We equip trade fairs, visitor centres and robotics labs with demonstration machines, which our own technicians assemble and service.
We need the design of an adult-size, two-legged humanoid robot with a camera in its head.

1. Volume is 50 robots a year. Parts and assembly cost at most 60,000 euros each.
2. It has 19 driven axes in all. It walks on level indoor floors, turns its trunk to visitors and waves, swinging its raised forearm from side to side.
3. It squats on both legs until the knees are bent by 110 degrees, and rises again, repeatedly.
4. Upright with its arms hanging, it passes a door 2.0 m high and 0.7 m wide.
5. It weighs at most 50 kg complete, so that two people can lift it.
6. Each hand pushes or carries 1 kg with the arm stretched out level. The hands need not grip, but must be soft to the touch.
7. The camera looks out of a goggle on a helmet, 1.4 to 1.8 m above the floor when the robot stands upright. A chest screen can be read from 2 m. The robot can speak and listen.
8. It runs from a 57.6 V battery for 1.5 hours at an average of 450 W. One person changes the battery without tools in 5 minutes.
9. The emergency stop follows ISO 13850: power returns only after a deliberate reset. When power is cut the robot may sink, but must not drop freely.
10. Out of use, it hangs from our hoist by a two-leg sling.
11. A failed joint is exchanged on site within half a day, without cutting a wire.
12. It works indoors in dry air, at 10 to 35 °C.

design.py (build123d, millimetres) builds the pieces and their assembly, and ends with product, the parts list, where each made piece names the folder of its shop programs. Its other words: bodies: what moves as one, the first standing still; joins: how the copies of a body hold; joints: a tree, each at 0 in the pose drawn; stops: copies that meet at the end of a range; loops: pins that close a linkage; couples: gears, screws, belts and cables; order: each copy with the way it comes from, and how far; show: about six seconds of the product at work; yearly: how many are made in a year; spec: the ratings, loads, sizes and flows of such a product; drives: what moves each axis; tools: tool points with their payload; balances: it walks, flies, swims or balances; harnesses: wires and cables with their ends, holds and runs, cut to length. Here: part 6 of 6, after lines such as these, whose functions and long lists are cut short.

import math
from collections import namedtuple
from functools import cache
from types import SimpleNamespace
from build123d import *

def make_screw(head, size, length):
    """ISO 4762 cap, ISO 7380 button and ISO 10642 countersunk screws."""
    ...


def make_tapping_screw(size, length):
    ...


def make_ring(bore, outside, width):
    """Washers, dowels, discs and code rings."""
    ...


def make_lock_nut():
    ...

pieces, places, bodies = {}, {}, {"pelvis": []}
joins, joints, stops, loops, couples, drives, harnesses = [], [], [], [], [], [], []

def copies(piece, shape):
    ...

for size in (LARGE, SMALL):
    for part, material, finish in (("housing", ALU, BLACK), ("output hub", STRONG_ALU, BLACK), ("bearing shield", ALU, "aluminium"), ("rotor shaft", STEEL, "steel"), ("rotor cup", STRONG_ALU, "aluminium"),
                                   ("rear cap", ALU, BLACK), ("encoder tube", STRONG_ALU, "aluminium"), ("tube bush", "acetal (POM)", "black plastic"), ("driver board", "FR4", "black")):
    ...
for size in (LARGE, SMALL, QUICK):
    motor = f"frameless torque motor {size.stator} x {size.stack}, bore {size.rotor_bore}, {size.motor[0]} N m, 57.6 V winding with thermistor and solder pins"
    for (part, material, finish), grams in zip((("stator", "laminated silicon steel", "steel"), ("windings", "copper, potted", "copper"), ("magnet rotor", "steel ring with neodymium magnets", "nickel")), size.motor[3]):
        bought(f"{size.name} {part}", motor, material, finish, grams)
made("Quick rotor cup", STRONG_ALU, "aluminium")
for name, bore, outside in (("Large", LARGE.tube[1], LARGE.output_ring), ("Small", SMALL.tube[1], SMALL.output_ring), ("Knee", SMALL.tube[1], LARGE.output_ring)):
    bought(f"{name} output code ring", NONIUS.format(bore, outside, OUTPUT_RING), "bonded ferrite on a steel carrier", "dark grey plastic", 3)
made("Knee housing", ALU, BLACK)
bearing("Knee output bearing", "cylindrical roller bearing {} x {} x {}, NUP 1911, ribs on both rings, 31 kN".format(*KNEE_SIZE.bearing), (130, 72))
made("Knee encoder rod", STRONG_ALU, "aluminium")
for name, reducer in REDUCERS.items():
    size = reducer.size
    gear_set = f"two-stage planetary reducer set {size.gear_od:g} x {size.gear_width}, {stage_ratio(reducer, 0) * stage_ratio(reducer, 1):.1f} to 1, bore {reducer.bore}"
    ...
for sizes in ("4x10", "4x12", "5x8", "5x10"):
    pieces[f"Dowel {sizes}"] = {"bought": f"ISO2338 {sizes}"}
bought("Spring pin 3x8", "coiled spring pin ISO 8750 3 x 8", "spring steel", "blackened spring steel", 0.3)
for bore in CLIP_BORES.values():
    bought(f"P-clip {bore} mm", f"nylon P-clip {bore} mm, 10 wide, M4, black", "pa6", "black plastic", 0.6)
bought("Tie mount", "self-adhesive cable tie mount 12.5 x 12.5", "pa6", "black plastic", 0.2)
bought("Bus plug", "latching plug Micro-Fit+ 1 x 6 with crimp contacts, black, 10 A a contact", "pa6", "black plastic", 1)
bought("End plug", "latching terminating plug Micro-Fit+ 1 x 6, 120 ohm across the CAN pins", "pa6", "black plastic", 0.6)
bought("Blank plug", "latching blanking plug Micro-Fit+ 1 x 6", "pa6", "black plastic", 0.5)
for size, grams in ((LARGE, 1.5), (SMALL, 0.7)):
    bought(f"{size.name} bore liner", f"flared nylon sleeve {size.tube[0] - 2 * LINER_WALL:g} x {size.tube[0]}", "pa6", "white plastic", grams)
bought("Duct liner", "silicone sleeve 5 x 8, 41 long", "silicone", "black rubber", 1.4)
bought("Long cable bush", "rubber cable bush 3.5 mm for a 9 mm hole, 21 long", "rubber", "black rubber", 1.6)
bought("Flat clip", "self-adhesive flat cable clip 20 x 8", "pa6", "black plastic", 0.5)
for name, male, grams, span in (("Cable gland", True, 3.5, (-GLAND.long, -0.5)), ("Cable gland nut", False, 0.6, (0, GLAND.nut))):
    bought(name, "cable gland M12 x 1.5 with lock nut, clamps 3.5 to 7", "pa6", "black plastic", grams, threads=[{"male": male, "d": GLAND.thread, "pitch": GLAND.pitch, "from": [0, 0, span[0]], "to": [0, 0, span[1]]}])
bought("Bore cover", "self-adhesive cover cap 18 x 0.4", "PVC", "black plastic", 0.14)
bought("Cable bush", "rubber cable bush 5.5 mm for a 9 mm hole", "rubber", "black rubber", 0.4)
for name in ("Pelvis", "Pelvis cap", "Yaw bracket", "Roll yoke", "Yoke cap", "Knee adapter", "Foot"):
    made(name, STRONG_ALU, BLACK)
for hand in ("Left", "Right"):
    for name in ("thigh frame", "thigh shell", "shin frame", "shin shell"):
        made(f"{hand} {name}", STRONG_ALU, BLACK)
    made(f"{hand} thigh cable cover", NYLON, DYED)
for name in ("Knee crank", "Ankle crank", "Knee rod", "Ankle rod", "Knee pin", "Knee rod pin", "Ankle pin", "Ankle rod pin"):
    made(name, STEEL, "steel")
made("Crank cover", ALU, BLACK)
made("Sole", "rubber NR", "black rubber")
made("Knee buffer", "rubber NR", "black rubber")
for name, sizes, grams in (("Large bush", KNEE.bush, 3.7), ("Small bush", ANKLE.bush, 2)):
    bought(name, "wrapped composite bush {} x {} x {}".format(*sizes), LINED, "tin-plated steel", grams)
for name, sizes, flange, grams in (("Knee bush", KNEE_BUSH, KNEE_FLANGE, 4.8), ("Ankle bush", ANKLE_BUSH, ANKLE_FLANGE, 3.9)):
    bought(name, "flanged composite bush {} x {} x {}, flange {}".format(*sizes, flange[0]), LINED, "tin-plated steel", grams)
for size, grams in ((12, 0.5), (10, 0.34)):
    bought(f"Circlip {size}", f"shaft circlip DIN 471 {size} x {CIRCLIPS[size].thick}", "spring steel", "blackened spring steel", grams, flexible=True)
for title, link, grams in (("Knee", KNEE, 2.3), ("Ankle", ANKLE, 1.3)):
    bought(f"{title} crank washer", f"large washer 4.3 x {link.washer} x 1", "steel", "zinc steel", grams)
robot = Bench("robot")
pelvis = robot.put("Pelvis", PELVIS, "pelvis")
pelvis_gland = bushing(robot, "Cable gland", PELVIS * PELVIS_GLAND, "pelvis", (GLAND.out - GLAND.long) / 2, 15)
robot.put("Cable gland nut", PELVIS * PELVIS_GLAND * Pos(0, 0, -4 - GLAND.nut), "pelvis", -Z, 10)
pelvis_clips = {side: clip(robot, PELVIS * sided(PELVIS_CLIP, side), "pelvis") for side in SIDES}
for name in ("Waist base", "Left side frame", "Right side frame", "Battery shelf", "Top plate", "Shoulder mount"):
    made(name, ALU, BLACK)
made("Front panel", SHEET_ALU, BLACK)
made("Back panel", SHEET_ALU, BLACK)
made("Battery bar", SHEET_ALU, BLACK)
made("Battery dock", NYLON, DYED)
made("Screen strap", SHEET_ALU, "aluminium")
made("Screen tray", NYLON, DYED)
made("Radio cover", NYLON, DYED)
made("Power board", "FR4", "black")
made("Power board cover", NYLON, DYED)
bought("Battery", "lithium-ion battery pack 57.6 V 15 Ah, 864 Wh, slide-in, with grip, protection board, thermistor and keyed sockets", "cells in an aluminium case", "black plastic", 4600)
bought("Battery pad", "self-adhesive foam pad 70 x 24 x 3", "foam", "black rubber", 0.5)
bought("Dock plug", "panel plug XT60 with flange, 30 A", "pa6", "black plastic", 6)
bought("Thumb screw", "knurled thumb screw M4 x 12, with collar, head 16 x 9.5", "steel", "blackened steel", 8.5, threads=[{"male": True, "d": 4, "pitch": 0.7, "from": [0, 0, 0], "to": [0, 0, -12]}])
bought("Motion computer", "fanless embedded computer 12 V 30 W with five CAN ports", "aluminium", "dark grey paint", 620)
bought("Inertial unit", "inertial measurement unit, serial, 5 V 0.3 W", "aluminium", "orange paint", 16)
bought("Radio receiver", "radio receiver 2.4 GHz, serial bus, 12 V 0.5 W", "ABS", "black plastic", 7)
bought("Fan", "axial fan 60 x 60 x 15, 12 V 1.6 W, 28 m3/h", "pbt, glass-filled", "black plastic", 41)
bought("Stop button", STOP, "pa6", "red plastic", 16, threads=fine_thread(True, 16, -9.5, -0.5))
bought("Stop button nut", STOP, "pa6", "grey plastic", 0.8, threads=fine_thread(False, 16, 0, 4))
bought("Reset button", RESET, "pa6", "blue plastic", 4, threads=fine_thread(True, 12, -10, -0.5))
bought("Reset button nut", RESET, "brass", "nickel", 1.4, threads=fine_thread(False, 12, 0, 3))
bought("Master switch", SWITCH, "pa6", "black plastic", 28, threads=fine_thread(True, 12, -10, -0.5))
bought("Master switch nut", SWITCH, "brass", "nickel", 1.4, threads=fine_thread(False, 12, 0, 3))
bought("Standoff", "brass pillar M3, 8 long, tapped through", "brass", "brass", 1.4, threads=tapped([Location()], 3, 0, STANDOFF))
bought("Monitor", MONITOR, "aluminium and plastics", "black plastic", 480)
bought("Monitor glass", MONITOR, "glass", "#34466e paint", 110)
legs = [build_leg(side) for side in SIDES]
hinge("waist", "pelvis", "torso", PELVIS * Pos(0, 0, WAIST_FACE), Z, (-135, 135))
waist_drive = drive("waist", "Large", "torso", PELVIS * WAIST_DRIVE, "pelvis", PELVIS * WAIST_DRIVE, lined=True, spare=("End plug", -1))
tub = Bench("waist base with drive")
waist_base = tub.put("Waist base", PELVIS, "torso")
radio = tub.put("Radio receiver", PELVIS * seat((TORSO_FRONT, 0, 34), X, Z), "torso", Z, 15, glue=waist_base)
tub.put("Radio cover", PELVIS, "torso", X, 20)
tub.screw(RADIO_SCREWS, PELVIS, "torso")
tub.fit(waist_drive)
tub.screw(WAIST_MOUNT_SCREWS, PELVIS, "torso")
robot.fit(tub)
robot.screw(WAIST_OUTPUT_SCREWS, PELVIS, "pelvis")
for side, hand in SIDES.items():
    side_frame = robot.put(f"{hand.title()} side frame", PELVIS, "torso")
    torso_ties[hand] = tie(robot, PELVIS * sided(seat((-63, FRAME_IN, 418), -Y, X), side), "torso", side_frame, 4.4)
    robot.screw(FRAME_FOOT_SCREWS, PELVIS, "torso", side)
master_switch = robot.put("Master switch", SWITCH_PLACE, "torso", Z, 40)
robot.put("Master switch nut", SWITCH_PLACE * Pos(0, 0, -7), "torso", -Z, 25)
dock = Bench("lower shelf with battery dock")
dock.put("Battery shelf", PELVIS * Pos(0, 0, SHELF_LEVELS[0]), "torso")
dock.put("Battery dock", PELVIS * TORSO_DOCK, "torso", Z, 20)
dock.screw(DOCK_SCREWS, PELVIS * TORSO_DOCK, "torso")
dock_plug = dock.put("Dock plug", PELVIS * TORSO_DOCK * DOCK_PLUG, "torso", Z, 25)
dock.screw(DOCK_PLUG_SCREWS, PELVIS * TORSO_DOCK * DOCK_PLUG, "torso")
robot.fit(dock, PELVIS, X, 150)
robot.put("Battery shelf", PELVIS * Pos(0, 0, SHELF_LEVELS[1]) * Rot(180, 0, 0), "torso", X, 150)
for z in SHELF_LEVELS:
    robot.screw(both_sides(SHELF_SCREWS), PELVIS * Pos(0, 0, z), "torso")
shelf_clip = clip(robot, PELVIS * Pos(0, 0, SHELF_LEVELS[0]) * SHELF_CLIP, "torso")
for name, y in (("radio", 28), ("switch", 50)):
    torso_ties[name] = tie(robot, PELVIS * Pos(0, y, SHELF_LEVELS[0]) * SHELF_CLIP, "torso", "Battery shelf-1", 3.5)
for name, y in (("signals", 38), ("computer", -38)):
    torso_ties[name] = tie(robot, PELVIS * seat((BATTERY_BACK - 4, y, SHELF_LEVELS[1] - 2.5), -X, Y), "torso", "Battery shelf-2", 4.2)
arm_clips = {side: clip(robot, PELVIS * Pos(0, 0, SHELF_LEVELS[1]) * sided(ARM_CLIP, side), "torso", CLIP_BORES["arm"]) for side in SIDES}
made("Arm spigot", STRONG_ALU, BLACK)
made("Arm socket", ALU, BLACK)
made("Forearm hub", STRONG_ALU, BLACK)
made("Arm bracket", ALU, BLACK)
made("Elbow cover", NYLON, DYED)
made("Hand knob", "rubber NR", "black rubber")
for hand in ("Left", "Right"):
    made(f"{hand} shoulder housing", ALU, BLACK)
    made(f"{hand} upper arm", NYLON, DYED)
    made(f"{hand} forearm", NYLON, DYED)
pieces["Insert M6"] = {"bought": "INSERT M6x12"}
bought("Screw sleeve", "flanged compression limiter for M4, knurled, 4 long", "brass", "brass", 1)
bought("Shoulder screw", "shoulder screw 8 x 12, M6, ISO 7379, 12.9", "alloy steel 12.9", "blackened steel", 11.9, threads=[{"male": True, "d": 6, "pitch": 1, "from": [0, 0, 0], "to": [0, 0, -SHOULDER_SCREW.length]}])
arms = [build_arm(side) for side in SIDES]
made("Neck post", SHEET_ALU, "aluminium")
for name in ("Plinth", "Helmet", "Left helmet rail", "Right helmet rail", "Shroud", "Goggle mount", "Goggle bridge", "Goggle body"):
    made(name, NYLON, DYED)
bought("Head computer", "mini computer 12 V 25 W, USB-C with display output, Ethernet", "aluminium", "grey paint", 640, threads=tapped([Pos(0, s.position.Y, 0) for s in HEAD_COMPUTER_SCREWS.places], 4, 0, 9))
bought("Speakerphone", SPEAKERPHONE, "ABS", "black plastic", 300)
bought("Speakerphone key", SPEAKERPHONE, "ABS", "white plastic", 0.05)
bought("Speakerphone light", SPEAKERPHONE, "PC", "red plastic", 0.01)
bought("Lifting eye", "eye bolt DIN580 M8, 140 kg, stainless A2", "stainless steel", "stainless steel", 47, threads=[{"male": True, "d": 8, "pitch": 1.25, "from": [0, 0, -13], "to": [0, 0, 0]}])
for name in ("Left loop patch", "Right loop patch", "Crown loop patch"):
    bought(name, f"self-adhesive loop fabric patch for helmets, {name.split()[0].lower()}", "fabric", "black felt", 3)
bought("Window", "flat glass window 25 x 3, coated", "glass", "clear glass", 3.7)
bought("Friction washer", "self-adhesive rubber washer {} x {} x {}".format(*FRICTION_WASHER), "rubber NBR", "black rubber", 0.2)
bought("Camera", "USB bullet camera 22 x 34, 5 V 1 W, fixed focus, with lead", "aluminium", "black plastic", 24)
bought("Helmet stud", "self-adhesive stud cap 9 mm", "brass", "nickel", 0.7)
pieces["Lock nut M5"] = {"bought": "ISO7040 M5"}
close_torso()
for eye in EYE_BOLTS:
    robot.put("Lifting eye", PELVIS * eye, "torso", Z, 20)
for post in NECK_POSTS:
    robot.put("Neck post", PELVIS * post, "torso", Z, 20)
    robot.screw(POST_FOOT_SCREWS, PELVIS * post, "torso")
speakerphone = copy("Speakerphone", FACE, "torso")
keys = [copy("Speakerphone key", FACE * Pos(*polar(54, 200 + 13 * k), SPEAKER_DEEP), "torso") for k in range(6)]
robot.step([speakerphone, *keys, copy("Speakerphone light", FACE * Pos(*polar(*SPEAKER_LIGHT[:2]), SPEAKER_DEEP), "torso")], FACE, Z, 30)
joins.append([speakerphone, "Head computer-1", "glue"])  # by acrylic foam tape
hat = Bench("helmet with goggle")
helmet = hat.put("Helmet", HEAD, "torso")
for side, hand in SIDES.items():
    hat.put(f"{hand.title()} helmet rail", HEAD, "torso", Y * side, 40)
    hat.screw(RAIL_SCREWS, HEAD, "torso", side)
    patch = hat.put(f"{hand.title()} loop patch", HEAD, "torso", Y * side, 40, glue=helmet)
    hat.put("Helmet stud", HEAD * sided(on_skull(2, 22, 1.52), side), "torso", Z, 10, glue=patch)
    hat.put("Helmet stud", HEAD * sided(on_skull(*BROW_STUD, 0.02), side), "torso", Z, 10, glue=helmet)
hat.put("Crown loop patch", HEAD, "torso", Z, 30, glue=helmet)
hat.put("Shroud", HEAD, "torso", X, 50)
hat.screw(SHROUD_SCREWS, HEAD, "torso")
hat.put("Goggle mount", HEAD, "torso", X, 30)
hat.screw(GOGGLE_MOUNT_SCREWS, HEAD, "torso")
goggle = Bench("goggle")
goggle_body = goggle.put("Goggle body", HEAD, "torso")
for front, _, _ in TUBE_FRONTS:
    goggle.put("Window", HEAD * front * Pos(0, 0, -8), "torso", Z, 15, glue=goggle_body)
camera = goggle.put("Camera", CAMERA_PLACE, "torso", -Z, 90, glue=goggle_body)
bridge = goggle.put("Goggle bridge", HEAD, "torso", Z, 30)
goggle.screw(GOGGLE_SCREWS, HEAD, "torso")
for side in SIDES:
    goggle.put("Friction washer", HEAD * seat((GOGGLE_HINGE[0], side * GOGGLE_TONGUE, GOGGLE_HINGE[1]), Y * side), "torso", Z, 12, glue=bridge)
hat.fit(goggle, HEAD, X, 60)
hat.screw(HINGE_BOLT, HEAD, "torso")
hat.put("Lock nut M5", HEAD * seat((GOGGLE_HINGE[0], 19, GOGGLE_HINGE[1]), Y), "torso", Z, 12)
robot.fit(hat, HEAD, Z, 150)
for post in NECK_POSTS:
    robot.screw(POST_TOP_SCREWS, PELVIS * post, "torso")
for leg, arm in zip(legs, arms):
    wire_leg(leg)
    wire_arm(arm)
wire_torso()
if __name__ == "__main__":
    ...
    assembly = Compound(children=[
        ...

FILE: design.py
        *copies("Lock nut M5", make_lock_nut()),  # Lock nut M5
        *copies("Helmet stud", make_ring(0, 9, 1.5)),  # Helmet stud
        *copies("Button screw M2.5x20", make_screw("Button", 2.5, 20)),  # Button screw M2.5x20
        *copies("Button screw M3x12", make_screw("Button", 3, 12)),  # Button screw M3x12
        *copies("Button screw M3x25", make_screw("Button", 3, 25)),  # Button screw M3x25
        *copies("Button screw M3x5", make_screw("Button", 3, 5)),  # Button screw M3x5
        *copies("Button screw M3x8", make_screw("Button", 3, 8)),  # Button screw M3x8
        *copies("Button screw M4x10", make_screw("Button", 4, 10)),  # Button screw M4x10
        *copies("Button screw M4x12", make_screw("Button", 4, 12)),  # Button screw M4x12
        *copies("Button screw M4x6", make_screw("Button", 4, 6)),  # Button screw M4x6
        *copies("Button screw M4x8", make_screw("Button", 4, 8)),  # Button screw M4x8
        *copies("Cap screw M2.5x12", make_screw("Cap", 2.5, 12)),  # Cap screw M2.5x12
        *copies("Cap screw M2.5x16", make_screw("Cap", 2.5, 16)),  # Cap screw M2.5x16
        *copies("Cap screw M3x16", make_screw("Cap", 3, 16)),  # Cap screw M3x16
        *copies("Cap screw M4x10", make_screw("Cap", 4, 10)),  # Cap screw M4x10
        *copies("Cap screw M4x12", make_screw("Cap", 4, 12)),  # Cap screw M4x12
        *copies("Cap screw M4x16", make_screw("Cap", 4, 16)),  # Cap screw M4x16
        *copies("Cap screw M4x20", make_screw("Cap", 4, 20)),  # Cap screw M4x20
        *copies("Cap screw M4x25", make_screw("Cap", 4, 25)),  # Cap screw M4x25
        *copies("Cap screw M4x35", make_screw("Cap", 4, 35)),  # Cap screw M4x35
        *copies("Cap screw M5x20", make_screw("Cap", 5, 20)),  # Cap screw M5x20
        *copies("Cap screw M5x25", make_screw("Cap", 5, 25)),  # Cap screw M5x25
        *copies("Cap screw M5x30", make_screw("Cap", 5, 30)),  # Cap screw M5x30
        *copies("Cap screw M5x45", make_screw("Cap", 5, 45)),  # Cap screw M5x45
        *copies("Cap screw M6x25", make_screw("Cap", 6, 25)),  # Cap screw M6x25
        *copies("Countersunk screw M3x8", make_screw("Countersunk", 3, 8)),  # Countersunk screw M3x8
        *copies("Countersunk screw M4x10", make_screw("Countersunk", 4, 10)),  # Countersunk screw M4x10
        *copies("Countersunk screw M4x16", make_screw("Countersunk", 4, 16)),  # Countersunk screw M4x16
        *copies("Tapping screw 2.2x9.5", make_tapping_screw(2.2, 9.5)),  # Tapping screw 2.2x9.5
        *copies("Tapping screw 2.9x13", make_tapping_screw(2.9, 13)),  # Tapping screw 2.9x13
        *copies("Tapping screw 2.9x9.5", make_tapping_screw(2.9, 9.5)),  # Tapping screw 2.9x9.5
        *copies("Tapping screw 4.8x13", make_tapping_screw(4.8, 13)),  # Tapping screw 4.8x13
        *copies("Tapping screw 4.8x16", make_tapping_screw(4.8, 16)),  # Tapping screw 4.8x16
    ])

def stride(swing, stance):
    return {f"{swing} hip pitch": -30, f"{swing} knee": 40, f"{swing} ankle": -10, f"{swing} hip roll": 4, f"{swing} hip yaw": 8 if swing == "left" else -8, f"{swing} shoulder pitch": 15, f"{swing} elbow": -45,
            f"{stance} hip pitch": 0, f"{stance} knee": 0, f"{stance} ankle": 0, f"{stance} hip roll": 0, f"{stance} hip yaw": 0, f"{stance} shoulder pitch": -25, f"{stance} elbow": -30}


product = {
    "name": "Biped humanoid robot with head camera",
    "yearly": 50,
    "pieces": {name: pieces[name] for name in places},
    # Each range is that of its joint alone. Inside the ranges the controller also keeps arms and legs off torso, monitor and each other
    "bodies": bodies, "joins": joins, "joints": joints, "stops": stops, "loops": loops, "couples": couples, "drives": drives, "harnesses": harnesses,
    "tools": [arm.tool for arm in arms],
    "balances": True,
    "order": robot.steps,
    "spec": {"grams": 50000, "volts": 57.6, "watts": 450, "run_hours": 1.5},
    "show": [
        {"move": stride("left", "right"), "seconds": 0.9},
        {"move": stride("right", "left"), "seconds": 1.1},
        {"move": {**dict.fromkeys(stride("left", "right"), 0), "waist": -25, "left shoulder pitch": -75, "left shoulder roll": 105, "left arm twist": 30, "left elbow": 25, "right shoulder roll": 15, "right arm twist": -20, "right elbow": -10}, "seconds": 1.4},
        {"move": {"left elbow": -35}, "seconds": 0.6},
        {"move": {"left elbow": 35}, "seconds": 0.6},
        {"move": dict.fromkeys([d["joint"] for d in drives], 0), "seconds": 1.4},
    ],
}
